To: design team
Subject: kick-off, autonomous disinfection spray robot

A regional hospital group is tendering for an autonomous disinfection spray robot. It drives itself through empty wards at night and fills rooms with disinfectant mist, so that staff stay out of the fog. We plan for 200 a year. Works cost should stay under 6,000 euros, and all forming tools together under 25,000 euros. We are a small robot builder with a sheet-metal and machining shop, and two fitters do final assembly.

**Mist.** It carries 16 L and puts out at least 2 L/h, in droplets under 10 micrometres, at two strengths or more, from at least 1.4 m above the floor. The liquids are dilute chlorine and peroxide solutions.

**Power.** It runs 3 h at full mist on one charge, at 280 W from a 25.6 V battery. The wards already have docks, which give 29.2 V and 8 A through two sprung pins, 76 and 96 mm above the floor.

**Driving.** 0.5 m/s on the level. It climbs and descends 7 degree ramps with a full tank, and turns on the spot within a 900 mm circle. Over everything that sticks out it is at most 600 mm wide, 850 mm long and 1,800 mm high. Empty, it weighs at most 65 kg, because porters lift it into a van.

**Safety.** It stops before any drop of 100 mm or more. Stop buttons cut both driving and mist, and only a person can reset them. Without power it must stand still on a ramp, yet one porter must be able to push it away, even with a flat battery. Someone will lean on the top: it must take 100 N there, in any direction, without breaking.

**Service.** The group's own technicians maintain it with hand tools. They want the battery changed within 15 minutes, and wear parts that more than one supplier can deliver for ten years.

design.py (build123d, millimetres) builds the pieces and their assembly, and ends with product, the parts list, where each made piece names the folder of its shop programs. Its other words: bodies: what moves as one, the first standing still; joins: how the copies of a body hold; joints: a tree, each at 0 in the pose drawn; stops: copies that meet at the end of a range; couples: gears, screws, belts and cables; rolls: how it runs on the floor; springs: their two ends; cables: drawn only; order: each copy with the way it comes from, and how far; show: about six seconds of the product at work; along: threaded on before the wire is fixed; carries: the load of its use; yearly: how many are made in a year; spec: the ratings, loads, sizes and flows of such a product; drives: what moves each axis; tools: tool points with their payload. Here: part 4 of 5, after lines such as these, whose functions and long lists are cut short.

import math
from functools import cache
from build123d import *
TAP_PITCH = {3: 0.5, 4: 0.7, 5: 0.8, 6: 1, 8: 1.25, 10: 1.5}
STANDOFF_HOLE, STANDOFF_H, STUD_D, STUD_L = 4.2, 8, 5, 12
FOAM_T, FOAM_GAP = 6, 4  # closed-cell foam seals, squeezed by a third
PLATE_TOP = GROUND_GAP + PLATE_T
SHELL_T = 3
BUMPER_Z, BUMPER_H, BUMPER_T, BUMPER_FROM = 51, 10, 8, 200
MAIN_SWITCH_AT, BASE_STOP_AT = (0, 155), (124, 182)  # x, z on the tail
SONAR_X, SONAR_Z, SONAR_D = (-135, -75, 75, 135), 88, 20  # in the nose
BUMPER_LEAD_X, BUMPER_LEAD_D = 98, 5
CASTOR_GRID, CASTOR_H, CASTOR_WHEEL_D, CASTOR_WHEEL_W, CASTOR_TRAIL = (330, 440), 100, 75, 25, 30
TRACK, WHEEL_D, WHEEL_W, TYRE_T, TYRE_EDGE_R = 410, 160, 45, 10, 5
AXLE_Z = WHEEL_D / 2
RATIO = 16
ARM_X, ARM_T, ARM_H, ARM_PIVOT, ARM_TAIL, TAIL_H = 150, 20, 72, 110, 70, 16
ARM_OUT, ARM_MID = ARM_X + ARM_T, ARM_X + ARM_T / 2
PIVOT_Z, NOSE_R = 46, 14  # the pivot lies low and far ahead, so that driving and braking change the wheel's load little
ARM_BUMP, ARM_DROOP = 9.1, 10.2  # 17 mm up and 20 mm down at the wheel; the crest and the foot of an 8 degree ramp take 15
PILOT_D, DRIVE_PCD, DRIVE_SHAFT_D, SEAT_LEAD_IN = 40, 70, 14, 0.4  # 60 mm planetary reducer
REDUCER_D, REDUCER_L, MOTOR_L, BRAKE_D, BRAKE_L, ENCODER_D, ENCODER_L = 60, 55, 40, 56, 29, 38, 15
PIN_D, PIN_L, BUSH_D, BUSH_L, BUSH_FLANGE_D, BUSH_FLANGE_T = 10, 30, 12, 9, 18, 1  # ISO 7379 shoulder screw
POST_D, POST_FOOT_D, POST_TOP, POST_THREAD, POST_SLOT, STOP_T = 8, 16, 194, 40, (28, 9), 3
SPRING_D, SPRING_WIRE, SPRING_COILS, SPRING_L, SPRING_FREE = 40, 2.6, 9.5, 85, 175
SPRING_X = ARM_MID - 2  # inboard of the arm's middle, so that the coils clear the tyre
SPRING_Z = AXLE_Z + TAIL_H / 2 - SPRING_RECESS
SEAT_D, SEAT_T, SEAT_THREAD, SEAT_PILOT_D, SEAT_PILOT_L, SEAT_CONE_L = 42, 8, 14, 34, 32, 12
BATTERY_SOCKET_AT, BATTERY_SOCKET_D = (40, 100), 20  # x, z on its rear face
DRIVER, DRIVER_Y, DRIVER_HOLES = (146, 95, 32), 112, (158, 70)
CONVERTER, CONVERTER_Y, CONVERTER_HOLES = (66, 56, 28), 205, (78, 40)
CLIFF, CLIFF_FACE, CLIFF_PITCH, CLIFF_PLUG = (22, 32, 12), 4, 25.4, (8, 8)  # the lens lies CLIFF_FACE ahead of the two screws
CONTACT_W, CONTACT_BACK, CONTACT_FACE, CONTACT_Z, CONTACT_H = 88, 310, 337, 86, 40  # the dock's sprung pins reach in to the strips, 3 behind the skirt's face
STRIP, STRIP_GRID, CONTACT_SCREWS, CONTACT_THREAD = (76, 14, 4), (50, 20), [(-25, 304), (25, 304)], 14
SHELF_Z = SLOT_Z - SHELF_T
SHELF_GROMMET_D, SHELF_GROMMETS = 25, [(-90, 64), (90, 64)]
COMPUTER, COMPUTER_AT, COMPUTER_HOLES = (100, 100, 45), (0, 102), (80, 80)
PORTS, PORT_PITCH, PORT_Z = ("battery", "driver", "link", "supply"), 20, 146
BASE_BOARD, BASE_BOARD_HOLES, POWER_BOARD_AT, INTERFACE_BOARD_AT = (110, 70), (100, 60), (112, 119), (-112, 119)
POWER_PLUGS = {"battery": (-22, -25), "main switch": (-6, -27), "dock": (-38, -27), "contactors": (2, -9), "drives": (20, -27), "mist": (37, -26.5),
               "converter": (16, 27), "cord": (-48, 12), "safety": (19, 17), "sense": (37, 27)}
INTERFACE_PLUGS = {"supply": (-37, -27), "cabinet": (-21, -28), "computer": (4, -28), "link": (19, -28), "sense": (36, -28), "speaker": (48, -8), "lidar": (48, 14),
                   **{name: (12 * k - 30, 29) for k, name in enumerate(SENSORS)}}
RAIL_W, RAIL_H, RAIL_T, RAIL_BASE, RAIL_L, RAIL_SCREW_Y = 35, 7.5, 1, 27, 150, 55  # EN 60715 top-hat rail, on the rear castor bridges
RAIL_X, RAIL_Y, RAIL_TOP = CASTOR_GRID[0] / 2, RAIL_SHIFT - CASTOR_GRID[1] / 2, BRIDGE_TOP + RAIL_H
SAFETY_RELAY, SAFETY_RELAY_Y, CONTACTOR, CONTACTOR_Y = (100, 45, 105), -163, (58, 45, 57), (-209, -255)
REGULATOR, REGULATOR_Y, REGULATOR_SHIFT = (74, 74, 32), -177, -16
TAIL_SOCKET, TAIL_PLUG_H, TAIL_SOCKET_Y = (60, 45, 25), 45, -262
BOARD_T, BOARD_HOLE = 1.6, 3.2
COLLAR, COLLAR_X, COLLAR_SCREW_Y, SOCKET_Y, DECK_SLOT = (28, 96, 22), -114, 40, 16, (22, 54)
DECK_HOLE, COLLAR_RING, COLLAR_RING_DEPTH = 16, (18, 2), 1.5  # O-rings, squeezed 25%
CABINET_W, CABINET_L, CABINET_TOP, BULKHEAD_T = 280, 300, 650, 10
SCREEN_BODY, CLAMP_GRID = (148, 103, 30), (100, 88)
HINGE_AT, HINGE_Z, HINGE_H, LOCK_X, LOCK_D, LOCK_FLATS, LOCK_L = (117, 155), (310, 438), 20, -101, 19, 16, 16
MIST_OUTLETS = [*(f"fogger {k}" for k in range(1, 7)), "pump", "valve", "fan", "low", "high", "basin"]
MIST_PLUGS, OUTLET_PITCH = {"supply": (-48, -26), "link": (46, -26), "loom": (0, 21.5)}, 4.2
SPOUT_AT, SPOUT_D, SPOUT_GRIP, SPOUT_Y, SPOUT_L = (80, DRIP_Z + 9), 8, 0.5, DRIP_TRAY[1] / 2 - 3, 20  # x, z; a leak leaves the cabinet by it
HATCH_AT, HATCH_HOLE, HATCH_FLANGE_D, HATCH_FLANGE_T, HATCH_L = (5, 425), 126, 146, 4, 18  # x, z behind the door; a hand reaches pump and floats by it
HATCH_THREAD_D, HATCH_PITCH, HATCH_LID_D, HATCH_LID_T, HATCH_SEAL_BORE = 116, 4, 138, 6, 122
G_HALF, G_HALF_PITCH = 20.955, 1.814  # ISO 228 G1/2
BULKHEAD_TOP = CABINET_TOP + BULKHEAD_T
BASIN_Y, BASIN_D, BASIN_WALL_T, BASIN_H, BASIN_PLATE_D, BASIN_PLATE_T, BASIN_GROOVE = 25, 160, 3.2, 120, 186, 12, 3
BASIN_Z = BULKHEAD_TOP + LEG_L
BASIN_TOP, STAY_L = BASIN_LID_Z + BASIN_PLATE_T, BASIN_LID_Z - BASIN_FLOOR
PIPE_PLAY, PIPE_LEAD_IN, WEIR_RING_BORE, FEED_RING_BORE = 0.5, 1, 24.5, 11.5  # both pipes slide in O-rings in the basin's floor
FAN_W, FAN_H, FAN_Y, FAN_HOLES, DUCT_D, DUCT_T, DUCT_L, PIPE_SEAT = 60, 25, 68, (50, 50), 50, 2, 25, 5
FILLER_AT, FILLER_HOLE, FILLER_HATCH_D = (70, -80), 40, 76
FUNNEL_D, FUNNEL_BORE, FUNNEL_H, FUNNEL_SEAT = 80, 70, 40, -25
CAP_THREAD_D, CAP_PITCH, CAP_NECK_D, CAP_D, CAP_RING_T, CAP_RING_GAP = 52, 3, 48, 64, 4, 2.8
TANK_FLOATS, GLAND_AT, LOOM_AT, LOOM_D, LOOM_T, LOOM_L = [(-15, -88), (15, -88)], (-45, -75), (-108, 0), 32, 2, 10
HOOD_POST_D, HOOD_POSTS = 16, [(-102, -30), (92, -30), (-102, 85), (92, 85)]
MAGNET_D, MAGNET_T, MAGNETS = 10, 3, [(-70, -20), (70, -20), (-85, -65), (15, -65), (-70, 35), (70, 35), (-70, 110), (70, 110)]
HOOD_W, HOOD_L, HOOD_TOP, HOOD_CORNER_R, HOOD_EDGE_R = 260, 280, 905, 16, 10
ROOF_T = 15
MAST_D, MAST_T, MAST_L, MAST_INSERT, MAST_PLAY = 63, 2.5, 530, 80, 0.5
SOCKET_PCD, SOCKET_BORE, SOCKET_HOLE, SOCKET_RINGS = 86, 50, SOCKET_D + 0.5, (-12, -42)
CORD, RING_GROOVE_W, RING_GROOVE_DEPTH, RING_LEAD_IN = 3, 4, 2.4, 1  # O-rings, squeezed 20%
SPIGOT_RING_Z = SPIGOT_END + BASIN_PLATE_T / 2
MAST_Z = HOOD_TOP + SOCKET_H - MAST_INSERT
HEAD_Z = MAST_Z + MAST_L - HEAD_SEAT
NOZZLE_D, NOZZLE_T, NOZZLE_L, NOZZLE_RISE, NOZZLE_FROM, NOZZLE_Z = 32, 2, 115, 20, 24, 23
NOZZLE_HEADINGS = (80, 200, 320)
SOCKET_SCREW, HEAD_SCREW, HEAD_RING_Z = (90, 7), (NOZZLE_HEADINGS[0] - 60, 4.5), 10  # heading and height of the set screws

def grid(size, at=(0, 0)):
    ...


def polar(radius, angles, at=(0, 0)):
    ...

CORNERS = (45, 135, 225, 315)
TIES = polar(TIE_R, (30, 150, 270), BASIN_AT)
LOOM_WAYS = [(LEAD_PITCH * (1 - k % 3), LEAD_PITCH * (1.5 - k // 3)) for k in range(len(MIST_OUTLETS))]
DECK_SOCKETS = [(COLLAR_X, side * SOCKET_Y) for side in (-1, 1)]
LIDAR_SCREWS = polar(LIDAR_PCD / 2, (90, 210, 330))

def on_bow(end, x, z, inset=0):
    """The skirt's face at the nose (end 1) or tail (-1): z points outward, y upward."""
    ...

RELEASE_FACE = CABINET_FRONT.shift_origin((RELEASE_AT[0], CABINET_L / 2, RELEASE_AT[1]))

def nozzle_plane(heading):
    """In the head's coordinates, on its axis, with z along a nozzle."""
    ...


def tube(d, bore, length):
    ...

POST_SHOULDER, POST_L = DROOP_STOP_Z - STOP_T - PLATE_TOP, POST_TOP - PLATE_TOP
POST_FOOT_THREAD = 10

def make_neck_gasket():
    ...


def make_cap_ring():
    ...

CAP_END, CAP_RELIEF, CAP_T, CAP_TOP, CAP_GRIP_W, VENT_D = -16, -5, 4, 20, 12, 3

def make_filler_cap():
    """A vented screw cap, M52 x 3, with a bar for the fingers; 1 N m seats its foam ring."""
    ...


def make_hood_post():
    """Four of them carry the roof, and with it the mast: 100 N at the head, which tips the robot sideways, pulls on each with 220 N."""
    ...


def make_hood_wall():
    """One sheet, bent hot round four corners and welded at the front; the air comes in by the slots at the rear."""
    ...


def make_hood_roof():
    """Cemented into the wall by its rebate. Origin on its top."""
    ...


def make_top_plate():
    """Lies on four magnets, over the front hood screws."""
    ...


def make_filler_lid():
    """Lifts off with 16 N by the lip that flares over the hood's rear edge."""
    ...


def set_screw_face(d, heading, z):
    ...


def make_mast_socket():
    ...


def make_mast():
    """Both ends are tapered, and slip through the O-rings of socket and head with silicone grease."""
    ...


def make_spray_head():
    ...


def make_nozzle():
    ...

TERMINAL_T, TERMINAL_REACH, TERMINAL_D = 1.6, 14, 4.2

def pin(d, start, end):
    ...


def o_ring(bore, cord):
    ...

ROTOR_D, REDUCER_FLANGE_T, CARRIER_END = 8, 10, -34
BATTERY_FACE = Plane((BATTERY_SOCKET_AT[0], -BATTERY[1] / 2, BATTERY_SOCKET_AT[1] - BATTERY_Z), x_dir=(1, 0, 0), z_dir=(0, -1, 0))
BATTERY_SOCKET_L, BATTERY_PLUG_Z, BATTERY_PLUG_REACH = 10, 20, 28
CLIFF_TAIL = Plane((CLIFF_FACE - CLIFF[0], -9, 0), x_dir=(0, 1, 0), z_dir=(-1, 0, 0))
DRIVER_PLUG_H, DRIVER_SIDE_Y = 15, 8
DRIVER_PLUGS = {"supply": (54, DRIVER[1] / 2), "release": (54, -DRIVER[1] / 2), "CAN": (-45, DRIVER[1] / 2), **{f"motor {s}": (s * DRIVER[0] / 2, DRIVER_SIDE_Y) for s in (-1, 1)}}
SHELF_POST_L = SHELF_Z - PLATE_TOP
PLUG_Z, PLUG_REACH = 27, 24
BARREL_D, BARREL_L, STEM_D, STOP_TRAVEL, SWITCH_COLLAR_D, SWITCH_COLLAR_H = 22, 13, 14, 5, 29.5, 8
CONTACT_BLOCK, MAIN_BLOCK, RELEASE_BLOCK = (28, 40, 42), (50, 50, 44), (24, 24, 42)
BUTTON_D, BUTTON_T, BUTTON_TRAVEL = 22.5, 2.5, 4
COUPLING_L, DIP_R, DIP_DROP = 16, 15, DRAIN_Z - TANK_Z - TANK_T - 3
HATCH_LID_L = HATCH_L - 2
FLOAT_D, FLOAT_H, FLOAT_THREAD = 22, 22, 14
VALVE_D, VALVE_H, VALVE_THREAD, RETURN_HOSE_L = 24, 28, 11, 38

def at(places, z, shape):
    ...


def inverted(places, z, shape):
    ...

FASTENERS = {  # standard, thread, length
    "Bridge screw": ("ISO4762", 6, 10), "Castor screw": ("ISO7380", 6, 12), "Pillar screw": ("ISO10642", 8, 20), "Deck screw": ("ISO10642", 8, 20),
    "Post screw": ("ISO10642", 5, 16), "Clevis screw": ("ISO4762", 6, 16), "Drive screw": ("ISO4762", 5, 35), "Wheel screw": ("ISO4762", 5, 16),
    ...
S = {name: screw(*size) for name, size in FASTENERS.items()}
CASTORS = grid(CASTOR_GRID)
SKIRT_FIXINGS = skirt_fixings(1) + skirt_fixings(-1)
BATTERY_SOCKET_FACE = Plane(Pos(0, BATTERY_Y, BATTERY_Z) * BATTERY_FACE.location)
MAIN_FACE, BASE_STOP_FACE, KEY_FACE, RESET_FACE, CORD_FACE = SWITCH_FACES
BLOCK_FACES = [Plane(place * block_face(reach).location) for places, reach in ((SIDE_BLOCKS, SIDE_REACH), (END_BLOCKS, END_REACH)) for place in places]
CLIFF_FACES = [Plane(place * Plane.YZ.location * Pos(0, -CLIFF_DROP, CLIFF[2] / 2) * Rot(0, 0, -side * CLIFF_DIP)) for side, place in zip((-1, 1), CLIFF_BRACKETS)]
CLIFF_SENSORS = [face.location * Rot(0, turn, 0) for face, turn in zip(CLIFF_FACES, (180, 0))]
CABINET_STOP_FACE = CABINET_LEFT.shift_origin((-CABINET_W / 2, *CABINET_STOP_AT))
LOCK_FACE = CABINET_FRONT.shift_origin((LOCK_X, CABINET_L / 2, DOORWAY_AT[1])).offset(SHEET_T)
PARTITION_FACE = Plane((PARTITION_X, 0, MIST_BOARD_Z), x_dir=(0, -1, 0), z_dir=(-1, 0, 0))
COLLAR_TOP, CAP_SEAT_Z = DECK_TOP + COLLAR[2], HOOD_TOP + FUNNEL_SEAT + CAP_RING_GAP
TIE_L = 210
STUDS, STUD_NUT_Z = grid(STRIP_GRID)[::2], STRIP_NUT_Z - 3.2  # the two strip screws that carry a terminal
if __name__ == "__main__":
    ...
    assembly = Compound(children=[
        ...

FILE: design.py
        Pos(*FILLER_AT, HOOD_TOP - FUNNEL_H - FOAM_T) * make_neck_gasket(),  # Neck gasket-1
        Pos(*FILLER_AT, CAP_SEAT_Z) * make_filler_cap(),  # Filler cap-1
        Pos(*FILLER_AT, CAP_SEAT_Z - CAP_RING_T) * make_cap_ring(),  # Cap ring-1
        *at(HOOD_POSTS, BULKHEAD_TOP, make_hood_post()),  # Hood post
        *inverted(HOOD_POSTS, CABINET_TOP, tube(11, 6.7, 1)),  # Post seal
        *inverted(HOOD_POSTS, CABINET_TOP - 1, S["Hood post screw"]),  # Hood post screw
        make_hood_wall(),  # Hood wall-1
        Pos(0, 0, HOOD_TOP) * make_hood_roof(),  # Hood roof-1
        *at(HOOD_POSTS, HOOD_TOP, S["Hood screw"]),  # Hood screw
        *at(MAGNETS, HOOD_TOP - MAGNET_T, pin(MAGNET_D, 0, MAGNET_T)),  # Lid magnet
        Pos(0, 0, HOOD_TOP) * make_top_plate(),  # Top plate-1
        Pos(0, 0, HOOD_TOP) * make_filler_lid(),  # Filler lid-1
        Pos(0, 0, HOOD_TOP) * make_mast_socket(),  # Mast socket-1
        *inverted(polar(SOCKET_PCD / 2, CORNERS), HOOD_TOP - ROOF_T, tube(9, 4.3, 0.8)),  # Socket washer
        *inverted(polar(SOCKET_PCD / 2, CORNERS), HOOD_TOP - ROOF_T - 0.8, S["Socket screw"]),  # Socket screw
        Pos(0, 0, HOOD_TOP + SPIGOT_RING_Z) * o_ring(69, CORD),  # Spigot ring-1
        *[Pos(0, 0, z) * o_ring(62, CORD) for z in (*(HOOD_TOP + z for z in SOCKET_RINGS), HEAD_Z + HEAD_RING_Z)],  # Mast ring
        Pos(0, 0, HOOD_TOP) * set_screw_face(MAST_D, *SOCKET_SCREW).offset(FASTENERS["Mast set screw"][2]).location * S["Mast set screw"],  # Mast set screw-1
        Pos(0, 0, MAST_Z) * make_mast(),  # Mast-1
        Pos(0, 0, HEAD_Z) * make_spray_head(),  # Spray head-1
        Pos(0, 0, HEAD_Z) * set_screw_face(MAST_D, *HEAD_SCREW).offset(FASTENERS["Head set screw"][2]).location * S["Head set screw"],  # Head set screw-1
        *[Pos(0, 0, HEAD_Z) * nozzle_plane(heading).offset(NOZZLE_FROM).location * make_nozzle() for heading in NOZZLE_HEADINGS],  # Nozzle
    ])


# ---------------------------------------------------------------- the product

def copies(name, *numbers):
    return [f"{name}-{k}" for k in numbers]


def run(name, last, first=1):
    return copies(name, *range(first, last + 1))


def made(name, material, finish, **more):
    return {name: {"folder": name.lower().replace(" ", "_"), "material": material, "finish": finish, **more}}


def unit(name, sold_as, material, finish, grams, *threads, **more):
    return {name: {"bought": sold_as, "material": material, "finish": finish, "grams": grams, **({"threads": list(threads)} if threads else {}), **more}}


def male(d, start, end, at=(0, 0), pitch=None):
    return {"male": True, "d": d, "pitch": pitch or TAP_PITCH[d], "from": [*at, start], "to": [*at, end]}


def female(d, start, end, at=(0, 0), pitch=None):
    return {**male(d, start, end, at, pitch), "male": False}


def put(parts, way=None, travel=100, **more):
    return {"put": [parts] if isinstance(parts, str) else parts, **({"from": list(way), "travel": travel} if way else {}), **more}


def group(name, first, *steps):
    return {"group": name, "steps": [put(first), *steps]}


def hinge(name, on, place, axis, **more):
    return {"name": name, "type": "hinge", "on": on, "moves": name, "at": list(place), "axis": list(axis), **more}


UP, DOWN, FRONT, REAR, RIGHT, LEFT = (0, 0, 1), (0, 0, -1), (0, 1, 0), (0, -1, 0), (1, 0, 0), (-1, 0, 0)
SIDES = [(1, "left", -1), (2, "right", 1)]
ALU, WHITE, BLACK, GREY = "aluminium 6061-T6", "#f1f1ee plastic", "black plastic", "grey plastic"
WHITE_PAINT, DARK_PAINT = "#f1f1ee paint", "#26282b paint"
GEAR_MOTOR = "planetary gearbox 16:1 with brushless motor 24 V 100 W, 1 N m spring brake and 1024-line encoder"
CASTOR = "swivel castor, top plate 77 x 67 with 6.6 holes, 75 x 25 polyurethane, 75 kg"
BARREL_THREAD, CARRIER_THREAD = male(BARREL_D, 0, -BARREL_L, pitch=1.5), female(BARREL_D, 0, -BARREL_L - 1, pitch=1.5)
FLOAT_STUD = male(10, 0, FLOAT_THREAD)
MAIN_SWITCH, KEY_SWITCH = "main switch 22 mm, 0-1, 2-pole, 32 A at 48 V DC, plate 64 x 64", "key selector switch 22 mm, 2 positions, 1 NO"
BASE_STOP, CABINET_STOP = (f"low emergency stop 22 mm, {d} mm head, 28 high, twist release, three NC contacts" for d in (30, 40))
RESET, RELEASE = "flush push button 22 mm, spring return, 1 NO", "compact flush push button 22 mm, spring return, 1 NO and 1 NC, 24 V 3 A, IP65"
TAIL_CONNECTOR = "keyed connector with a catch, 2 poles of 40 A and 24 of 7.5 A"
STAINLESS = ["Bulkhead screw", "Baffle screw", "Fan screw", "Hood screw", "Socket screw", "Mast set screw", "Head set screw", "Deck screw",
             "Cabinet screw", "Partition screw", "Collar screw", "Board screw", "Clamp screw", "Hood post screw", "Peg screw", "Panel screw", "Tank screw"]
METALS = {"Strip screw": {"material": "brass", "finish": "nickel"}, "Skirt screw": {"material": "stainless steel 316", "finish": WHITE_PAINT},
          **{name: {"material": "stainless steel 316", "finish": "stainless steel"} for name in STAINLESS}}

pieces = {
    **made("Base plate", ALU, DARK_PAINT), **made("Deck", ALU, "#c9cbcc paint"), **made("Pillar", ALU, "aluminium"),
    **made("Castor bridge", "mild steel S235", "zinc steel"), **made("Clevis", ALU, "aluminium"), **made("Wheel arm", ALU, "aluminium"), **made("Left wheel arm", ALU, "aluminium"),
    **made("Bearing housing", ALU, "aluminium"), **made("Bearing spacer", ALU, "aluminium"), **made("Wheel shaft", "steel C45", "blackened steel"),
    **made("Wheel dish", ALU, "aluminium"), **made("Tyre", "rubber NR", "black rubber"),
    **made("Spring post", "free-cutting steel 11SMnPb30", "zinc steel", threads=[male(POST_D, POST_L, POST_L - POST_THREAD), female(5, 0, POST_FOOT_THREAD)]),
    **made("Spring seat", ALU, "aluminium", threads=[female(POST_D, SEAT_T, SEAT_T - SEAT_THREAD)]),
    **made("Stop ring", "rubber NR", "black rubber"), **made("Arm spring", "spring steel", "zinc steel"),
    **made("Battery tray", "steel DC01", DARK_PAINT), **made("Battery strap", "steel DC01", DARK_PAINT), **made("Strap pad", "foam", "black foam"), **made("Tray guide", "acetal (POM)", BLACK),
    **made("Shelf", "aluminium 5052-H32", DARK_PAINT), **made("Lidar visor", "aluminium 5052-H32", DARK_PAINT), **made("Cliff bracket", "steel DC01", "zinc steel"),
    **made("Contact block", "acetal (POM)", BLACK), **made("Contact strip", "copper", "nickel"), **made("Deck collar", "acetal (POM)", BLACK),
    **made("Power board", "FR4", "green"), **made("Mist board", "FR4", "green"), **made("Interface board", "FR4", "green"),
    **made("Front skirt", "ABS", WHITE), **made("Rear skirt", "ABS", WHITE), **made("Top cover", "ABS", WHITE), **made("Skirt block", "ABS", WHITE), **made("End block", "ABS", WHITE),
    **made("Cabinet shell", "steel DC01", WHITE_PAINT), **made("Cabinet floor", "steel DC01", WHITE_PAINT), **made("Screen panel", "steel DC01", WHITE_PAINT),
    **made("Cabinet front", "steel DC01", WHITE_PAINT), **made("Service door", "steel DC01", WHITE_PAINT), **made("Partition", "aluminium 5052-H32", "aluminium"),
    **made("Tray pad", "foam", "black foam"), **made("Drip tray", "HDPE", GREY), **made("Tank", "HDPE", "#e4e6dc plastic"),
    **made("Drain boss", "HDPE", "#e4e6dc plastic"), **made("Tank gasket", "foam", "black foam"), **made("Basin gasket", "foam", "black foam"),  # closed-cell EPDM
    **made("Pillar seal", "foam", "black foam"), **made("Slot seal", "foam", "black foam"), **made("Neck gasket", "foam", "black foam"), **made("Cap ring", "foam", "black foam"),
    **made("Bulkhead", "PVC", WHITE, threads=[female(5, 0, BULKHEAD_T, p) for p in TIES]), **made("Loom collar", "PVC", WHITE),
    **made("Basin floor", "PVC", GREY), **made("Basin wall", "PVC", GREY), **made("Basin lid", "PVC", GREY),
    **made("Basin leg", "PVC", GREY), **made("Basin stay", "PVC", GREY), **made("Weir pipe", "PVC", GREY), **made("Feed pipe", "PVC", GREY),
    **made("Air duct", "PVC", GREY), **made("Baffle", "stainless steel 316", "stainless steel"), **made("Filler neck", "PVC", WHITE),
    **made("Filler funnel", "PVC", WHITE, threads=[female(CAP_THREAD_D, FUNNEL_SEAT, -FUNNEL_H, pitch=CAP_PITCH)]),
    **made("Filler cap", "PVC", "#2b5fae plastic", threads=[male(CAP_THREAD_D, CAP_END, CAP_RELIEF, pitch=CAP_PITCH)]),
    **made("Hood post", ALU, "aluminium"), **made("Hood wall", "ABS", WHITE), **made("Hood roof", "ABS", WHITE),
    **made("Top plate", "stainless steel 430", DARK_PAINT), **made("Filler lid", "stainless steel 430", DARK_PAINT),
    **made("Mast socket", "PVC", WHITE), **made("Mast", "PVC", WHITE), **made("Spray head", "PVC", WHITE), **made("Nozzle", "PVC", WHITE),
    **{name: {"bought": f"{standard} M{m}x{length}", **METALS.get(name, {})} for name, (standard, m, length) in FASTENERS.items()},
    **{name: {"bought": size} for name, size in {
        "Castor nut": "CLINCH M6", "Visor nut": "CLINCH M4", "Flange nut": "CLINCH M4", "Sill nut": "CLINCH M4", "Board standoff": "STANDOFF M3x8", "Skirt insert": "INSERT M4x8",
        "Seat nut": "ISO4032 M8", "Strap nut": "ISO7040 M5", "Strap stud": f"STUD M{STUD_D}x{STUD_L}", "Door stud": f"STUD M{STUD_D}x{STUD_L}", "Outer ring": "BEARING 6005", "Inner ring": "BEARING 6005",
        "Lid magnet": "MAGNET 10x3", "Pump gland": "GLAND M12"}.items()},
    **{name: {"bought": size, "material": "stainless steel 316", "finish": "stainless steel"} for name, size in {
        "Tie rod": f"ROD M5x{TIE_L}", "Tie nut": "ISO7040 M5", "Tie washer": "ISO7089 M5", "Socket washer": "ISO7089 M4", "Dowel": "ISO2338 8x14"}.items()},
    "Strip nut": {"bought": "ISO4032 M4", **METALS["Strip screw"]}, "Strip washer": {"bought": "ISO7089 M4", **METALS["Strip screw"]},
    **unit("Spring lock washer", "spring lock washer M4, DIN 127 B, 4.1 x 7.6 x 0.9", "spring steel", "zinc steel", 0.19),
    **{name: {"bought": f"ORING {bore}x{cord}", "material": "rubber EPDM"}
       for name, (bore, cord) in {"Spigot ring": (69, CORD), "Mast ring": (62, CORD), "Collar ring": COLLAR_RING,
                                  "Weir ring": (WEIR_RING_BORE, CORD), "Feed ring": (FEED_RING_BORE, CORD), "Hatch seal": (HATCH_SEAL_BORE, CORD)}.items()},
    **unit("Post seal", "bonded seal M6, 6.7 x 11 x 1, stainless with an FKM lip", "stainless steel 316", "stainless steel", 0.35),
    **unit("Ring terminal", "bare ring terminal 2.5 mm2, M4", "copper", "tin", 1.2),
    **unit("Return hose", f"silicone hose 6 x 10, {RETURN_HOSE_L} long", "silicone", "clear", 2.2), **unit("Dip hose", "moulded 90 degree silicone elbow 8 x 12, legs cut to 26 and 32", "silicone", "clear", 3.8),
    **unit("Tray spout", f"silicone hose 5 x 8, {SPOUT_L} long", "silicone", "clear", 0.7),
    **unit("Drain seal", "bonded seal G1/2, 21.5 x 28.6 x 2.5, stainless with an FKM lip", "stainless steel 316", "stainless steel", 4.5),
    **unit("Hatch neck", "spin-weld neck for a tank inspection hatch, 110 clear, HDPE", "HDPE", "#e4e6dc plastic", 48, female(HATCH_THREAD_D, HATCH_FLANGE_T, HATCH_FLANGE_T - HATCH_L, pitch=HATCH_PITCH)),
    **unit("Hatch lid", "screw lid for a tank inspection hatch, 110 clear, PP", "PP", "#2b5fae plastic", 100, male(HATCH_THREAD_D, 0, -HATCH_LID_L, pitch=HATCH_PITCH)),
    **unit("Tank nut", "closed-end rivet nut M4 with a 4 mm spacer head, stainless", "stainless steel 316", "stainless steel", 3.4, female(4, FOAM_GAP, -12)),
    **unit("Loom seal", "slit sealing insert for a 28 bore, 12 leads of 3.5", "rubber EPDM", "black rubber", 3.7),
    **unit("Cover seal", "sealing edge trim 5 x 5 for a 3 mm edge, white, 2 m", "rubber EPDM", "#f1f1ee rubber", 35),
    **unit("Castor plate", CASTOR, "zinc steel", "zinc steel", 153), **unit("Castor fork", CASTOR, "zinc steel", "zinc steel", 194), **unit("Castor wheel", CASTOR, "TPU", GREY, 87),
    **unit("Reducer", GEAR_MOTOR, "steel", "blackened steel", 620, *[female(5, 0, -REDUCER_FLANGE_T, p) for p in polar(DRIVE_PCD / 2, CORNERS)]),
    **unit("Output shaft", GEAR_MOTOR, "steel", "steel", 230), **unit("Motor", GEAR_MOTOR, "aluminium", "black paint", 380), **unit("Rotor", GEAR_MOTOR, "steel", "steel", 190),
    **unit("Brake", GEAR_MOTOR, "steel", "zinc steel", 305), **unit("Encoder", GEAR_MOTOR, "pa6", BLACK, 30),
    **unit("Drive key", "key DIN 6885 A 5 x 5 x 20", "steel C45", "steel", 3.7),
    **unit("Shaft seal", "rotary shaft seal 30 x 42 x 7, type A, nbr", "rubber NBR", "black rubber", 9),
    **unit("Circlip", "shaft circlip DIN 471 25 x 1.2, groove 23.9 x 1.3", "spring steel", "blackened steel", 1.9, flexible=True),
    **unit("Pivot bush", "flanged composite bush 10 x 12 x 9, flange 18", "mild steel strip with sintered bronze and PTFE lining", "tin-plated steel", 3.4),
    **unit("Pivot pin", "ground shoulder bolt ISO 7379 10 x 30 M8", "alloy steel 42CrMo4", "blackened steel", 33, male(8, -PIN_L, -PIN_L - 13)),
    **unit("Battery", "lithium iron phosphate battery 25.6 V 40 Ah with protection board, thermistor, 30 A fuse, and charge gauge on CAN", "abs", "#2d4f8f plastic", 9800,
           {**male(BATTERY_SOCKET_D, 0, 0, pitch=1), "from": list(BATTERY_FACE.origin), "to": list(BATTERY_FACE.offset(BATTERY_SOCKET_L).origin)}),
    **unit("Battery plug", "keyed angled battery plug M20, 2 poles of 50 A and 4 for data", "pa6", BLACK, 35, female(BATTERY_SOCKET_D, 0, BATTERY_SOCKET_L + 0.5, pitch=1)),
    **unit("Rail", f"top-hat rail EN 60715 35 x 7.5, {RAIL_L} long", "zinc steel", "zinc steel", 52),
    **unit("Safety relay", "rail-mounted safety relay 19 to 30 V 3 W, two stop channels, two edge inputs, two sensor inputs, monitored reset, contactor feedback, one output delayed", "pa6", "#e3c21c plastic", 330),
    **unit("Contactor", "rail-mounted mini contactor, 3 poles of 20 A at 30 V DC, mirror contact, coil 17 to 30 V 3 W with diode", "pa6", GREY, 225),
    **unit("Mist regulator", "rail-mounted buck-boost DC regulator 18 to 36 V in, 24 V 10 A out, potted", "aluminium", "aluminium", 320),
    **unit("Tail socket", f"rail-mounted socket of a {TAIL_CONNECTOR}", "pa6", GREY, 85), **unit("Tail plug", f"plug of a {TAIL_CONNECTOR}", "pa6", GREY, 95),
    **unit("Cliff sensor", "time-of-flight laser sensor 32 x 22 x 12, class 1, to 1 m, 10 to 30 V 0.5 W, PNP output, M8 plug", "pc", BLACK, 12),
    **unit("Motor driver", "two-channel brushless servo driver 20 to 36 V, 2 x 15 A peak, CAN, with brake outputs and a separately fed brake release input", "aluminium", "black paint", 430),
    **unit("Converter", "DC converter 18 to 36 V in, 12 V 5 A out, potted", "aluminium", "aluminium", 170),
    **unit("Computer", "fanless computer 12 V 20 W with Wi-Fi, Ethernet, two CAN ports, RS-485 and a sound output", "aluminium", "dark grey paint", 650, *[female(3, 0, 8, p) for p in grid(COMPUTER_HOLES)]),
    **unit("Lidar", "time-of-flight lidar 20 m, 12 V 3 W, Ethernet", "pc", BLACK, 150, *[female(3, 0, 8, p) for p in LIDAR_SCREWS]),
    **unit("Speaker", "loudspeaker 52 x 52 x 26, 8 ohm, 5 W", "zinc steel", "zinc steel", 85),
    **unit("Shelf post", "hexagon standoff M5 x 90, female-female, 10 across flats, aluminium", "aluminium", "aluminium", 19, female(5, 0, 15), female(5, SHELF_POST_L, SHELF_POST_L - 15)),
    **unit("Grommet", "open cable grommet, hole 16, bore 12, sheet 1.5", "rubber", "black rubber", 1), **unit("Shelf grommet", "open cable grommet, hole 25, bore 21, sheet 2", "rubber", "black rubber", 1.5),
    **unit("Cover spacer", "aluminium spacer 4.3 x 10 x 4", "aluminium", "aluminium", 0.7),
    **unit("Bumper", "self-adhesive safety edge 10 x 8, 690 long, 24 V 10 mA, with 8k2 end resistor", "rubber EPDM", "black rubber", 55),
    **unit("Sonar", "ultrasonic sensor 40 kHz 12 V 0.2 W with its own driver and one echo line, in a rubber sleeve for a 20 mm hole", "rubber", BLACK, 12),
    **unit("Main switch plate", MAIN_SWITCH, "abs", "#dcdcd8 plastic", 25, BARREL_THREAD), **unit("Main switch knob", MAIN_SWITCH, "pa6", BLACK, 30),
    **unit("Base stop body", BASE_STOP, "pa6", BLACK, 12, BARREL_THREAD), **unit("Base stop head", BASE_STOP, "pa6", "red plastic", 10),
    **unit("Cabinet stop body", CABINET_STOP, "pa6", BLACK, 12, BARREL_THREAD), **unit("Cabinet stop head", CABINET_STOP, "pa6", "red plastic", 14),
    **unit("Key switch body", KEY_SWITCH, "pa6", BLACK, 12, BARREL_THREAD), **unit("Key switch plug", KEY_SWITCH, "brass", "nickel", 20),
    **unit("Main switch contacts", MAIN_SWITCH, "pa6", GREY, 120, CARRIER_THREAD), **unit("Key switch contacts", KEY_SWITCH, "pa6", GREY, 32, CARRIER_THREAD),
    **unit("Reset body", RESET, "pa6", BLACK, 12, BARREL_THREAD), **unit("Reset head", RESET, "pa6", "#2b5fae plastic", 3), **unit("Reset contacts", RESET, "pa6", GREY, 32, CARRIER_THREAD),
    **unit("Brake release body", RELEASE, "pa6", BLACK, 12, BARREL_THREAD), **unit("Brake release head", RELEASE, "pa6", "#e3c21c plastic", 3), **unit("Brake release contacts", RELEASE, "pa6", GREY, 24, CARRIER_THREAD),
    **unit("Cord socket", "charging socket for a 22 mm hole, 2 poles, 30 V 5 A, with a sprung cap", "pa6", BLACK, 22, BARREL_THREAD),
    **unit("Cord socket nut", "panel nut M22 x 1.5", "pa6", BLACK, 1.2, female(BARREL_D, 0, 4, pitch=1.5)),
    **unit("Base stop contacts", BASE_STOP, "pa6", GREY, 32, CARRIER_THREAD), **unit("Cabinet stop contacts", CABINET_STOP, "pa6", GREY, 32, CARRIER_THREAD),
    **{k: v for kind, rating in (("Signal", "12 pins, 30 V 1.5 A"), ("Power", "T-coded, 63 V 12 A")) for k, v in {
        **unit(f"{kind} socket", f"M12 panel connector, {rating}", "brass", "nickel", 20, male(16, 0, -12, pitch=1.5), male(12, 4, 14, pitch=1)),
        **unit(f"{kind} plug", f"M12 angled cable plug, {rating}", "pa6", BLACK, 22, female(12, 4, 14.5, pitch=1))}.items()},
    **unit("Frame leaf", "pin half of a weld-on flag hinge 40 x 8", "mild steel S235", WHITE_PAINT, 14), **unit("Door leaf", "socket half of a weld-on flag hinge 40 x 8", "mild steel S235", WHITE_PAINT, 12),
    **unit("Lock barrel", "cam lock 19 x 16", "zinc die-cast", "chrome", 18, male(LOCK_D, 0, -LOCK_L, pitch=1)),
    **unit("Lock plug", "cam lock 19 x 16", "zinc die-cast", "chrome", 14, female(5, -LOCK_L - 0.2, 6.8 - LOCK_L)),
    **unit("Lock nut", "panel nut M19 x 1", "zinc steel", "zinc steel", 3, female(LOCK_D, 0, 3, pitch=1)),
    **unit("Lock cam", "cranked cam 28 for a cam lock, with its screw", "zinc steel", "zinc steel", 11, male(5, -LOCK_L - 0.2, 5.8 - LOCK_L)),
    **unit("Screen", "touch screen 6 inch, 12 V 5 W, RS-485", "abs", "#1c1d20 plastic", 380, *[female(3, -SCREEN_BODY[2], 8 - SCREEN_BODY[2], p) for p in grid(CLAMP_GRID)]),
    **unit("Screen glass", "touch screen 6 inch, 12 V 5 W, RS-485", "glass", "#5a6a82 paint", 28),
    **unit("Screen clamp", "panel clamp for a touch screen", "zinc steel", "zinc steel", 8),
    **unit("Drain coupling", "self-sealing drain coupling G1/2 with an 8 mm hose barb, PP", "PP", GREY, 11, male(G_HALF, 0, -COUPLING_L, pitch=G_HALF_PITCH)),
    **unit("Pump", "submersible brushless pump 24 V 4 W, 2 L/min at 0.6 m, PPS, with inlet strainer and push-in outlet for 12 mm pipe", "PPS-GF40", BLACK, 95),
    **unit("Fogger", "ultrasonic fogger 24 V 30 W, 1.7 MHz, 20 mm glass-faced disc, 0.4 L/h, with FKM seal, hexagon 27 and a plug in its stem", "stainless steel 316", "stainless steel", 70, male(16, 0, -BASIN_PLATE_T - 3, pitch=1.5)),
    **unit("Low level switch", "float switch M10, 360 long, PP, 24 V 0.5 A, with seal", "PP", WHITE, 28, FLOAT_STUD),
    **unit("High level switch", "float switch M10, 35 long, PP, 24 V 0.5 A, with seal", "PP", WHITE, 10, FLOAT_STUD),
    **unit("Basin level switch", "float switch M10, 62 long, PP, 24 V 0.5 A, with seal", "PP", WHITE, 11, FLOAT_STUD),
    **unit("Return valve", "in-line solenoid valve 24 V 4 W, open without current, bore 4, PP, with seal and hose barb", "PP", BLACK, 60, male(10, 0, VALVE_THREAD)),
    **unit("Fan frame", "axial fan with brushless motor 60 x 60 x 25, 24 V 3 W, 38 m3/h, IP68", "pbt", BLACK, 45), **unit("Fan rotor", "axial fan with brushless motor 60 x 60 x 25, 24 V 3 W, 38 m3/h, IP68", "pbt", BLACK, 20),
}

bodies = {"chassis": ["Base plate-1"]}
joints, stops, couples, springs, drives, joins, order = [], [], [], [], [], [], [put("Base plate-1")]

for k, (x, y) in enumerate(CASTORS, 1):
    swivel, roller, nuts = f"castor {k} swivel", f"castor {k} wheel", run("Castor nut", 4 * k, 4 * k - 3)
    bodies |= {swivel: [f"Castor fork-{k}"], roller: [f"Castor wheel-{k}"]}
    joints += [hinge(swivel, "chassis", (x, y, CASTOR_H), UP), hinge(roller, swivel, (x, y - CASTOR_TRAIL, CASTOR_WHEEL_D / 2), LEFT)]
    joins += [[nut, f"Castor bridge-{k}", "press"] for nut in nuts]
    order += [group(f"castor {k}", f"Castor bridge-{k}", put(nuts, UP, 10), put([f"Castor {part}-{k}" for part in ("plate", "fork", "wheel")], DOWN),
                    *(put(copies("Castor screw", 4 * k - 3 + n, 4 * k - 1 + n), path=[[0, 0, -20], [40 * s, 0, 0]]) for n, s in enumerate((-1, 1)))), put(f"@castor {k}", UP, 120)]
order += [put(run("Bridge screw", 16), UP), put(run("Spring post", 2), UP), put(run("Post screw", 2), DOWN, 30), put(run("Stop ring", 2), UP, 150)]

for k, side, s in SIDES:
    arm, wheel, rotor, outward, inward = f"{side} arm", f"{side} wheel", f"{side} rotor", (s, 0, 0), (-s, 0, 0)
    one = lambda *names: [f"{name}-{k}" for name in names]
    outer, inner, bushes = (copies(name, k, k + 2) for name in ("Outer ring", "Inner ring", "Pivot bush"))
    drive_screws, wheel_screws = (run(name, 4 * k, 4 * k - 3) for name in ("Drive screw", "Wheel screw"))
    link = "Wheel arm-1" if s > 0 else "Left wheel arm-1"
    bodies |= {arm: [link] + one("Bearing housing", "Bearing spacer", "Shaft seal", "Reducer", "Motor", "Brake", "Encoder") + outer + bushes + drive_screws,
               wheel: one("Wheel shaft", "Circlip", "Drive key", "Output shaft", "Wheel dish", "Tyre") + inner + wheel_screws, rotor: one("Rotor")}
    joints += [hinge(arm, "chassis", (s * ARM_MID, ARM_PIVOT, PIVOT_Z), RIGHT, range=[-ARM_BUMP, ARM_DROOP]),
               hinge(wheel, arm, (s * TRACK / 2, 0, AXLE_Z), LEFT), hinge(rotor, arm, (s * (ARM_X - REDUCER_L), 0, AXLE_Z), LEFT)]
    stops += [{"joint": arm, "at": ARM_DROOP, "between": [link, f"Stop ring-{k}"]}, {"joint": arm, "at": -ARM_BUMP, "between": [link, f"Stop ring-{k + 2}"]}]
    couples += [{"follows": rotor, "drive": wheel, "ratio": RATIO, "between": one("Rotor", "Output shaft"), "unit": True}]
    springs += [{"copy": f"Arm spring-{k}", "from": [arm, [s * SPRING_X, -ARM_TAIL, SPRING_Z]], "to": ["chassis", [s * SPRING_X, -ARM_TAIL, SPRING_Z + SPRING_L]]}]
    drives += [{"joint": wheel, "by": one("Motor", "Rotor"), "rated": 4.5, "peak": 9, "speed": 360, "brake": True}]  # 0.32 N m x 16 x 0.9; the driver limits it to 0.5 m/s
    joins += [*([ring, f"Bearing housing-{k}", "press"] for ring in outer), *([ring, f"Wheel shaft-{k}", "press"] for ring in inner),
              *([bush, link, "press"] for bush in bushes), [*one("Shaft seal", "Bearing housing"), "press"], [*one("Circlip", "Wheel shaft"), "snap"],
              [*one("Tyre", "Wheel dish"), "overmould"], [*one("Stop ring", "Spring post"), "glue"], [f"Stop ring-{k + 2}", f"Spring seat-{k}", "glue"]]
    order += [group(f"{side} hub", f"Bearing housing-{k}", put(one("Shaft seal"), outward, 20), put(one("Wheel shaft"), outward, 60), put([outer[1], inner[1]], inward, 50),
                    put(one("Bearing spacer"), inward, 40), put([outer[0], inner[0]], inward, 30), put(one("Circlip"), inward, 15)),
              group(f"{side} gear motor", one("Reducer", "Output shaft", "Motor", "Rotor", "Brake", "Encoder"), put(one("Drive key"), (0, 0, -s), 40)),
              group(f"{side} wheel", f"Wheel dish-{k}", put(one("Tyre"), outward, 60)),
              group(f"{side} drive", link, put(bushes[0], outward, 15), put(bushes[1], inward, 15), put(f"@{side} hub", outward, 20),
                    put(f"@{side} gear motor", inward, 50), put(drive_screws, outward, 60), put(one("Clevis"), DOWN, 50), put(one("Pivot pin"), outward, 60),
                    put(f"@{side} wheel", outward, 60), put(wheel_screws, outward, 30)),
              put(f"@{side} drive", UP, 200), put(run("Clevis screw", 2 * k, 2 * k - 1), UP, 30), put(one("Arm spring"), UP, 110),
              group(f"{side} seat", f"Spring seat-{k}", put(f"Stop ring-{k + 2}", DOWN, 10)), put(f"@{side} seat", UP), put(one("Seat nut"), UP, 30)]

for name, face, travel in (("Base stop", BASE_STOP_FACE, STOP_TRAVEL), ("Cabinet stop", CABINET_STOP_FACE, STOP_TRAVEL), ("Reset", RESET_FACE, BUTTON_TRAVEL), ("Brake release", RELEASE_FACE, BUTTON_TRAVEL)):
    bodies[name.lower()] = [f"{name} head-1"]
    joints += [{**hinge(name.lower(), "chassis", face.origin, -face.z_dir), "type": "slide", "range": [0, travel], "holds_by": [f"{name} head-1", f"{name} body-1"]}]
bodies |= {"main switch": ["Main switch knob-1"], "key switch": ["Key switch plug-1"], "fan": ["Fan rotor-1"],
           "door": ["Service door-1", "Door stud-1", "Lock barrel-1", "Lock nut-1", *run("Door leaf", 2)], "door lock": ["Lock plug-1", "Lock cam-1"]}
joints += [hinge("main switch", "chassis", MAIN_FACE.origin, -MAIN_FACE.z_dir, range=[-90, 0], holds_by=["Main switch knob-1", "Main switch plate-1"]),  # 0 is on
           hinge("key switch", "chassis", KEY_FACE.origin, -KEY_FACE.z_dir, range=[-90, 0], holds_by=["Key switch plug-1", "Key switch body-1"]),
           hinge("fan", "chassis", (0, FAN_Y, BASIN_TOP), UP),
           hinge("door", "chassis", (*HINGE_AT, HINGE_Z[0]), DOWN, range=[0, 197], after={"door lock": 90}, holds_by="hand", lifts_off=True),
           hinge("door lock", "door", LOCK_FACE.origin, REAR, range=[0, 90], holds_by=["Lock plug-1", "Lock barrel-1"])]
drives += [{"joint": "fan", "by": ["Fan frame-1", "Fan rotor-1"], "rated": 0.005, "peak": 0.008, "speed": 27000}]

blocks = run("Skirt block", 4) + run("End block", 4)
joins += [["Strap pad-1", "Battery strap-1", "glue"], *([stud, "Battery tray-1", "press"] for stud in run("Strap stud", 2)), ["Door stud-1", "Service door-1", "press"],
          ["Grommet-1", "Lidar visor-1", "snap"], *([ring, "Shelf-1", "snap"] for ring in run("Shelf grommet", 2)),
          *([nut, "Shelf-1", "press"] for nut in run("Visor nut", 3) + run("Board standoff", 8)), *([post, "Partition-1", "press"] for post in run("Board standoff", 12, 9)),
          *([case, "Rail-1", "snap"] for case in ["Safety relay-1", *run("Contactor", 2)]), *([case, "Rail-2", "snap"] for case in ("Mist regulator-1", "Tail socket-1")),
          ["Tail plug-1", "Tail socket-1", "snap"], ["Cover seal-1", "Top cover-1", "press"], *([seal, "Deck-1", "glue"] for seal in [*run("Pillar seal", 4), "Slot seal-1"]),
          *([insert, block, "press"] for k, block in enumerate(blocks, 1) for insert in copies("Skirt insert", k, k + 8)),  # knurled, and melted in
          ["Bumper-1", "Front skirt-1", "glue"], ["Bumper-2", "Rear skirt-1", "glue"], *([sonar, "Front skirt-1", "snap"] for sonar in run("Sonar", 4)),
          *([dowel, "Deck-1", "press"] for dowel in run("Dowel", 2)),
          ["Cabinet shell-1", "Cabinet floor-1", "weld"], ["Cabinet front-1", "Cabinet floor-1", "weld"], ["Cabinet front-1", "Cabinet shell-1", "weld"],  # TIG, from inside
          *([leaf, "Cabinet front-1", "weld"] for leaf in run("Frame leaf", 2)), *([leaf, "Service door-1", "weld"] for leaf in run("Door leaf", 2)),
          *([f"Flange nut-{k}", sheet, "press"] for sheet, nuts in (("Cabinet shell-1", range(1, 6)), ("Cabinet front-1", range(6, 10)), ("Partition-1", (10, 11))) for k in nuts),
          ["Sill nut-1", "Cabinet floor-1", "press"],
          ["Drain boss-1", "Tank-1", "weld"], ["Hatch neck-1", "Tank-1", "weld"],  # spin welds
          *([nut, "Tank-1", "crimp"] for nut in run("Tank nut", 12)), ["Tray spout-1", "Drip tray-1", "press"], ["Loom seal-1", "Loom collar-1", "press"],
          ["Tank gasket-1", "Bulkhead-1", "glue"], ["Basin gasket-1", "Basin lid-1", "glue"], ["Tray pad-1", "Cabinet floor-1", "glue"],
          *([pipe, "Bulkhead-1", "glue"] for pipe in ("Weir pipe-1", "Feed pipe-1")),  # solvent cement
          ["Basin wall-1", "Basin floor-1", "glue"], ["Air duct-1", "Basin lid-1", "glue"], ["Filler neck-1", "Bulkhead-1", "glue"], ["Loom collar-1", "Bulkhead-1", "glue"],
          ["Hood wall-1", "Hood roof-1", "glue"], ["Filler funnel-1", "Hood roof-1", "glue"], ["Neck gasket-1", "Filler funnel-1", "glue"], ["Cap ring-1", "Filler cap-1", "glue"],
          ["Pump-1", "Feed pipe-1", "press"],  # a toothed collet, which a finger frees, and an O-ring
          ["Return hose-1", "Return valve-1", "press"], ["Return hose-1", "Bulkhead-1", "press"], ["Dip hose-1", "Drain coupling-1", "press"],
          *([magnet, "Hood roof-1", "glue"] for magnet in run("Lid magnet", 8)),
          *([f"Lid magnet-{k}", "Filler lid-1" if k <= 4 else "Top plate-1", "magnet"] for k in range(1, 9)),
          *([nozzle, "Spray head-1", "glue"] for nozzle in run("Nozzle", 3))]


def switch_steps(parts, contacts, face):
    return [put(parts, face.z_dir, 30), put(contacts, -face.z_dir, 40)]


for k, (block, face) in enumerate(zip(blocks, BLOCK_FACES), 1):
    order += [group(f"block {k}", block, put(f"Skirt insert-{k}", DOWN, 15), put(f"Skirt insert-{k + 8}", face.z_dir, 15)), put(f"@block {k}", UP, 120)]

order += [
    put(run("Block screw", 8), DOWN, 30), put(["Motor driver-1", "Converter-1", "Speaker-1"] + run("Rail", 2), UP, 200),
    put("Tray guide-1", path=[[0, -40, 0], [0, 0, 200]]), put(run("Case screw", 8) + run("Speaker screw", 4) + run("Guide screw", 4) + run("Rail screw", 4), UP, 200),
    put(["Safety relay-1", *run("Contactor", 2), "Mist regulator-1", "Tail socket-1"], UP), put("Tail plug-1", UP, 20),
    group("contacts", "Contact block-1", put(run("Contact strip", 2), FRONT, 10), put(run("Strip screw", 4), FRONT, 50), put(run("Strip washer", 4), REAR, 15),
          put(run("Spring lock washer", 4), REAR, 15), put(run("Strip nut", 4), REAR, 15), put(run("Ring terminal", 2), REAR, 15), put(run("Strip nut", 6, 5), REAR, 15)),
    put("@contacts", UP, 200), put(run("Shelf post", 4) + run("Pillar", 4), UP, 200), put(run("Contact screw", 2) + run("Standoff screw", 4) + run("Pillar screw", 4), DOWN, 30),
    *(group(f"cliff sensor {k}", f"Cliff bracket-{k}", put(f"Cliff sensor-{k}", face.z_dir, 20), put(run("Sensor screw", 2 * k, 2 * k - 1), face.z_dir, 25)) for k, face in enumerate(CLIFF_FACES, 1)),
    group("shelf", "Shelf-1", put(run("Visor nut", 3) + run("Board standoff", 8), DOWN, 15), put(["Computer-1", "Lidar-1", "Power board-1", "Interface board-1"] + run("Shelf grommet", 2), UP),
          put(run("Unit screw", 7), DOWN, 15), put(run("Board screw", 8), UP), put("@cliff sensor 1", DOWN, 20), put("@cliff sensor 2", DOWN, 20), put(run("Unit screw", 11, 8), UP, 15)),
    put("@shelf", UP, 200), put(run("Shelf screw", 4), UP, 200),
    group("visor", "Lidar visor-1", put("Grommet-1", REAR, 30)), put("@visor", UP, 200), put(run("Visor screw", 3), UP, 200),
    group("strap", "Battery strap-1", put("Strap pad-1", FRONT, 40)),
    group("battery", "Battery tray-1", put(run("Strap stud", 2), DOWN, 15), put("Battery-1", UP, 40), put("@strap", UP, 200), put(run("Strap nut", 2), UP, 15)),
    put("@battery", REAR, 320), put(run("Tray screw", 2), UP, 200),
    group("nose", "Front skirt-1", put("Bumper-1", FRONT, 160), *(put(f"Sonar-{k}", on_bow(1, x, SONAR_Z).z_dir, 30) for k, x in enumerate(SONAR_X, 1))),
    group("tail", "Rear skirt-1", put("Bumper-2", REAR, 160), *switch_steps(["Main switch plate-1", "Main switch knob-1"], "Main switch contacts-1", MAIN_FACE),
          *switch_steps(["Base stop body-1", "Base stop head-1"], "Base stop contacts-1", BASE_STOP_FACE), *switch_steps("Cord socket-1", "Cord socket nut-1", CORD_FACE),
          *switch_steps(["Key switch body-1", "Key switch plug-1"], "Key switch contacts-1", KEY_FACE), *switch_steps(["Reset body-1", "Reset head-1"], "Reset contacts-1", RESET_FACE)),
    group("cover", "Top cover-1", put("Cover seal-1", DOWN, 10)),
    group("deck", "Deck-1", put(run("Dowel", 2) + run("Collar ring", 2), UP, 30), put("Deck collar-1", UP, 30), put(run("Collar screw", 2) + ["Signal socket-1", "Power socket-1"], UP, 50),
          put(run("Cover spacer", 4) + run("Pillar seal", 4) + ["Slot seal-1"], DOWN, 10), put("@cover", DOWN, 30), put(run("Cover screw", 4), DOWN, 60)),
    put("@deck", UP), put(run("Deck screw", 4), UP, 80), put("Battery plug-1", REAR, 20),
    put("@nose", FRONT, 400), put("@tail", REAR, 400), *(put(f"Skirt screw-{k}", face.z_dir, 20) for k, face in enumerate(SKIRT_FIXINGS, 1)),
    group("front wall", "Cabinet front-1", put(run("Frame leaf", 2), FRONT, 20), put(run("Flange nut", 9, 6), DOWN, 10)),
    group("floor", "Cabinet floor-1", put("Sill nut-1", RIGHT, 10)),
    group("cabinet", "Cabinet shell-1", put(run("Flange nut", 5), DOWN, 10), put("@floor", DOWN, 30), put("@front wall", FRONT, 40)),
    put("@cabinet", UP), put(run("Cabinet screw", 2), UP, 430), put("Tray pad-1", path=[[0, 0, 50], [-300, 0, 0]]),
    group("tank", "Tank-1", put(["Drain boss-1", "Hatch neck-1"], FRONT, 40), put(run("Tank nut", 12), UP, 20), put("Drip tray-1", DOWN, 30)), put("@tank", path=[[-7.8, 0, 0], [0, 0, 50], [-300, 0, 0]]),
    put(["Drain seal-1", "Tray spout-1"], FRONT, 60), put("Drain coupling-1", FRONT, 70), put("Dip hose-1", path=[[0, -25, 0], [0, 0, 410]]),
    group("hatch", "Hatch lid-1", put("Hatch seal-1", REAR, 25)), put("@hatch", FRONT, 50),
    group("door", "Service door-1", put(run("Door leaf", 2) + ["Door stud-1"], FRONT, 20), put(["Lock barrel-1", "Lock plug-1"], FRONT, 30), put("Lock nut-1", REAR, 30)),
    put("@door", turn={"at": [*HINGE_AT, HINGE_Z[0]], "axis": list(DOWN), "angle": 90}, path=[[0, 0, 20], [0, 40, 0]]), put("Lock cam-1", path=[[0, -12, 0], [-80, 0, 0]]),
    group("partition", "Partition-1", put(run("Flange nut", 11, 10), DOWN, 10), put(run("Board standoff", 12, 9), RIGHT, 15), put("Mist board-1", LEFT, 40), put(run("Board screw", 12, 9), LEFT, 40)),
    put("@partition", UP, 430), put(run("Partition screw", 2), UP, 430), put(["Signal plug-1", "Power plug-1"], path=[[0, 0, 14], [-60, 0, 0]]),
    *switch_steps(["Brake release body-1", "Brake release head-1"], "Brake release contacts-1", RELEASE_FACE),
    group("screen panel", "Screen panel-1", put(["Screen-1", "Screen glass-1"], LEFT, 50), put(run("Screen clamp", 4), RIGHT, 50),
          put(run("Clamp screw", 4), RIGHT, 20), *switch_steps(["Cabinet stop body-1", "Cabinet stop head-1"], "Cabinet stop contacts-1", CABINET_STOP_FACE)),
    group("basin", "Basin floor-1", put(["Weir ring-1", "Feed ring-1"], DOWN, 15), put("Basin level switch-1", UP, 80), put("Return valve-1", DOWN, 30), put("Basin wall-1", UP, 110), put(run("Fogger", 6), UP, 150)),
    group("basin lid", "Basin lid-1", put(["Basin gasket-1", "Air duct-1", "Baffle-1"], DOWN, 30), put(run("Baffle screw", 2), DOWN, 40),
          put(["Fan frame-1", "Fan rotor-1"], UP, 20), put(run("Fan screw", 4), UP, 50)),
    group("bulkhead", "Bulkhead-1", put(run("Tie rod", 3) + ["Pump gland-1", "Loom collar-1"], UP, 220), put("Loom seal-1", UP, 20), put(["Weir pipe-1", "Feed pipe-1", "Return hose-1"], DOWN, 200),
          put(run("Hood post", 4) + ["Filler neck-1"], UP, 260), put(run("Post seal", 4), DOWN, 10), put(run("Hood post screw", 4) + run("Peg screw", 2), DOWN, 30),
          put(["Pump-1", "Low level switch-1", "High level switch-1", "Tank gasket-1"], DOWN, 400)),
    put("@bulkhead", UP, 410), put(run("Bulkhead screw", 11) + run("Tank screw", 12), UP, 280),
    put(run("Basin leg", 3), UP, 220), put("@basin", UP, 240), put(run("Basin stay", 3), UP, 150), put("@basin lid", UP, 80), put(run("Tie washer", 3), UP, 50), put(run("Tie nut", 3), UP, 50),
    put("@screen panel", turn={"at": [-CABINET_W / 2, 0, CABINET_TOP], "axis": list(FRONT), "angle": 8}, path=[[0, 0, -3.5], [-80, 0, 0]]), put("Panel screw-1", LEFT, 15),
    group("socket", "Mast socket-1", put("Spigot ring-1", DOWN, 20), put("Mast ring-2", UP, 80), put("Mast ring-1", UP, 50)),
    group("hood", "Hood roof-1", put(run("Lid magnet", 8) + ["@socket"], UP, 110), put(run("Socket washer", 4), DOWN, 10), put(run("Socket screw", 4), DOWN, 40),
          put("Filler funnel-1", DOWN, 30), put("Neck gasket-1", DOWN, 10), put("Hood wall-1", DOWN, 80)),
    put("@hood", UP, 260), put(run("Hood screw", 4), UP, 50), put("Top plate-1", UP, 40),
    group("cap", "Filler cap-1", put("Cap ring-1", DOWN, 20)), put("@cap", UP, 80), put("Filler lid-1", UP, 50),
    put("Mast-1", UP, 100), put("Mast set screw-1", FRONT, 30),
    group("head", "Spray head-1", put("Mast ring-3", DOWN, 20), *(put(f"Nozzle-{k}", nozzle_plane(heading).z_dir, 40) for k, heading in enumerate(NOZZLE_HEADINGS, 1))),
    put("@head", UP, 30), put("Head set screw-1", (*polar(1, HEAD_SCREW[:1])[0], 0), 20)]

# ---------------------------------------------------------------- cables

def lead(d, colour, *corners, starts_on="chassis", free=0, bend=3.3):
    """A cable along its corners, bent at so many diameters. One that starts on an arm hangs free past its first corners."""
    points = [Vector(p) for p in corners]
    ways = [(b - a).normalized() for a, b in zip(points, points[1:])]
    through = [(starts_on, points[0], ways[0])]
    for corner, into, out in list(zip(points[1:], ways, ways[1:]))[free:]:
        reach = bend * d * math.tan(math.radians(into.get_angle(out)) / 2)
        through += [("chassis", corner - into * reach, into), ("chassis", corner + out * reach, out)]
    through += [("chassis", points[-1], ways[-1])]
    return {"d": d, "finish": f"{colour} plastic", "through": [[body, [round(c, 2) for c in p], [round(c, 3) for c in way]] for body, p, way in through]}


def board_plug(board_at, place, z, dx=0.0):
    """Above a socket of a board on the shelf, then in it."""
    x, y = board_at[0] + place[0] + dx, board_at[1] + place[1]
    return [(x, y, z), (x, y, SHELF_Z + STANDOFF_H + BOARD_T + PLUG_DEPTH)]


def power_plug(name, z, dx=0.0):
    return board_plug(POWER_BOARD_AT, POWER_PLUGS[name], z, dx)


def interface_plug(name, z):
    return board_plug(INTERFACE_BOARD_AT, INTERFACE_PLUGS[name], z)


def through_shelf(side, dx, dy, lane, z):
    """From a lane under the shelf, up through the left (0) or right (1) grommet."""
    x, y = SHELF_GROMMETS[side][0] + dx, SHELF_GROMMETS[side][1] + dy
    return [(x, y + 60, lane), (x, y, lane), (x, y, z)]


def computer_port(name, *corners):
    """By corners (y, z) into the computer's rear face."""
    x = COMPUTER_AT[0] + COMPUTER[0] / 2 - PORT_PITCH * (PORTS.index(name) + 1)
    return [*((x, y, z) for y, z in corners), (x, COMPUTER_AT[1] - COMPUTER[1] / 2, PORT_Z)]


def driver_front(name, y, z):
    x, face = DRIVER_PLUGS[name]
    return [(x, DRIVER_Y + face, DRIVER_PLUG_Z), (x, y, DRIVER_PLUG_Z), (x, y, z)]


def tail_socket(dy, x, z):
    """Out of its inner side, and forward beside the battery."""
    return [(RAIL_X - TAIL_SOCKET[0] / 2, TAIL_SOCKET_Y + dy, z), (x, TAIL_SOCKET_Y + dy, z), (x, -130, z)]


def tail_loop(x, turn_x, y, z):
    """A service loop: forward to y, across, and back into the tail plug."""
    return [(x, y, z), (turn_x, y, z), (turn_x, TAIL_SOCKET_Y + TAIL_SOCKET[1] / 2, z)]


def tail_top(x, dy, z):
    return from_below((x, TAIL_SOCKET_Y + dy), z, RAIL_TOP + TAIL_SOCKET[2] + TAIL_PLUG_H)


def left_rail(x, y, z, size):
    """Back beside the battery, and into the inner side of a case on the left rail."""
    return [(x, y, z), (size[0] / 2 - RAIL_X, y, z)]


def deck_socket(k, z, dx=0, dy=0):
    x, y = DECK_SOCKETS[k][0] + dx, DECK_SOCKETS[k][1] + dy
    return [(x, y, z), (x, y, COLLAR_TOP - 12)]


def cliff_plug(k):
    tail = Plane(CLIFF_SENSORS[k] * CLIFF_TAIL.location)
    return [tail.offset(CLIFF_PLUG[1] + reach).origin for reach in (0, 8)]


def behind(face, *depths):
    return [face.origin - face.z_dir * depth for depth in depths]


def mist_plug(name, height):
    return PARTITION_FACE.from_local_coords((*MIST_PLUGS[name], STANDOFF_H + BOARD_T + height))


def mist_outlet(name, place, z):
    """From the loom's plug up behind the screen, and through the bulkhead at one of twelve places."""
    start = mist_plug("loom", 4.5) + Vector(0, OUTLET_PITCH * (5.5 - MIST_OUTLETS.index(name)), 13)
    x, y = LOOM_AT[0] + LOOM_WAYS[place][0], LOOM_AT[1] + LOOM_WAYS[place][1]
    return [start, (start.X, start.Y, 523), (x, y, 556), (x, y, z)]


def from_below(place, z, end):
    return [(*place, z), (*place, end)]


PLUG_DEPTH, LOW_LANE, MID_LANE, HIGH_LANE, WAY = 6, 92, 99, 108, 4.6
ARCH_Z, ARCH_R = 94, 28  # brake and encoder leads arch over the driver to the pivot axis, so that the arm's travel hardly bends them
DRIVER_REAR, DRIVER_PLUG_Z, CONVERTER_TOP = DRIVER_Y - DRIVER[1] / 2, PLATE_TOP + DRIVER_PLUG_H, PLATE_TOP + CONVERTER[2]
MAIN_Y, MAIN_Z, CARRIER_END_DEPTH = MAIN_FACE.origin.Y + 31, MAIN_SWITCH_AT[1], SHELL_T + CONTACT_BLOCK[2]
BATTERY_OUT, GAUGE_OUT = (BATTERY_SOCKET_FACE.from_local_coords((BATTERY_PLUG_REACH, dz, BATTERY_PLUG_Z)) for dz in (-2.5, 4))
REGULATOR_FRONT, RELAY_REAR = REGULATOR_Y + REGULATOR[1] / 2, SAFETY_RELAY_Y - SAFETY_RELAY[1] / 2
TERMINAL_X, TERMINAL_Y, STEM_Z = STRIP_GRID[0] / 2 - TERMINAL_REACH, CONTACT_FACE + STUD_NUT_Z - TERMINAL_D / 2, BASIN_Z - 3
POWER_OUT, SIGNAL_OUT = (Vector(COLLAR_X, side * (SOCKET_Y + PLUG_REACH), COLLAR_TOP + PLUG_Z) for side in (1, -1))
FRONT_EDGE, REAR_EDGE = (behind(on_bow(end, BUMPER_LEAD_X, BUMPER_Z + BUMPER_H / 2), 0, 26) for end in (1, -1))

# Rails
#   Battery, 25.6 V (24 to 29), 30 A fuse: battery plug - power board J1, 4 mm2, 30 A peak. Only the chargers and the main switch hang on it.
#   Charge, 29.2 V 8 A from the dock, which switches on when it finds the divider on J2: strips - J2 - 10 A fuse - two diodes - battery rail, 2.5 mm2.
#   Cord, 29.2 V 5 A: cord socket - tail plug - J7 - 7.5 A fuse - diode - battery rail, 1 mm2. With a flat battery it feeds the robot for the brake release.
#   Main: battery rail - J10 - tail plug - main switch, its two poles in series - J10, 4 mm2. All loads hang on it: at 0 the robot is dead, on dock and cord too, and the battery still charges.
#   Switched: main rail - J3 - contactors K1 and K2 in series, two poles each - J3, 4 mm2. K1's third pole charges it through 22 ohm; K2 closes 0.3 s later.
#   Drives, 10 A and 20 A peak: switched rail - 20 A fuse - J4 - motor driver, 2.5 mm2.
#   Mist, 24 V 8 A: switched rail - 15 A fuse - J5 - mist regulator - power socket and plug - mist board, 1.5 mm2; each outlet has its own resetting fuse.
#   Safety, 3 A fuse, not cut by the stops: main rail - J8 - safety relay, contactor coils and cliff sensors.
#   12 V 5 A, 3 A fuse, not cut by the stops: main rail - J6 - converter - interface board - computer, lidar, sonars, screen, and the mist board's controller.
# Motors, brakes, encoders and Hall sensors: the driver's left and right channel, three cables a side. The computer commands it by CAN.
#   The driver itself holds the limits: 0.5 m/s forward, 0.1 m/s back, 0.5 m/s2 to speed up and 1 m/s2 to slow down. Spraying and ramps are driven at 0.3 m/s.
# Stops: key switch, base stop, cabinet stop and the brake release's NC contact (both by the signal socket), both safety edges and both cliff sensors go to the safety relay.
#   A cliff sensor conducts only while it sees the floor within 315 mm: the crest of a ramp passes, and a drop of 70 mm, a fouled lens or a broken lead stops the robot.
#   The relay drops K1 and K2, which cuts drives and mist, and within 0.1 s the brakes fall in. It stays off until the reset button is pressed, and stays off then
#   if a contactor's mirror contact shows it welded. Its state and the dock's voltage reach the computer by J9 and the interface board.
# Brake release, 0.9 A: safety rail - third contact of the base stop - signal socket - third contact of the cabinet stop - the button's NO contact - signal socket - the driver's
#   release input. The brakes lift only while the button is held, and fall in when it is let go or either stop is pressed.
# Battery gauge: CAN, from the battery plug. Lidar: Ethernet. Interface board, screen and mist board: RS-485.
# Four sonars and the speaker: the interface board.
# Foggers (two banks of three), pump, valve and fan: the mist board's five switches. Three float switches: its inputs. One keyed plug takes all twelve.
# The leads of both skirts hang in loops, so that a skirt draws 150 off before anything is unplugged.
cables = [
    # Battery
    lead(8, "black", BATTERY_OUT, (104, BATTERY_OUT.Y, BATTERY_OUT.Z), (104, -85, BATTERY_OUT.Z), (110, -25, 170), (110, 10, 170), *power_plug("battery", 170)),
    lead(4, "purple", GAUGE_OUT, (98, GAUGE_OUT.Y, GAUGE_OUT.Z), (98, -115, GAUGE_OUT.Z), (81, -40, 138), *computer_port("battery", (5, PORT_Z))),
    # Rear skirt
    lead(8, "black", (MAIN_BLOCK[0] / 2, MAIN_Y, MAIN_Z), (96, MAIN_Y, MAIN_Z), *tail_loop(96, 150, -150, MAIN_Z)),
    lead(4, "yellow", *behind(BASE_STOP_FACE, CARRIER_END_DEPTH, 75), *tail_loop(112, 142, -160, 174)),
    lead(3, "black", *REAR_EDGE, (112, -292, 80), (112, -292, 146), *tail_loop(112, 139, -170, 146)),
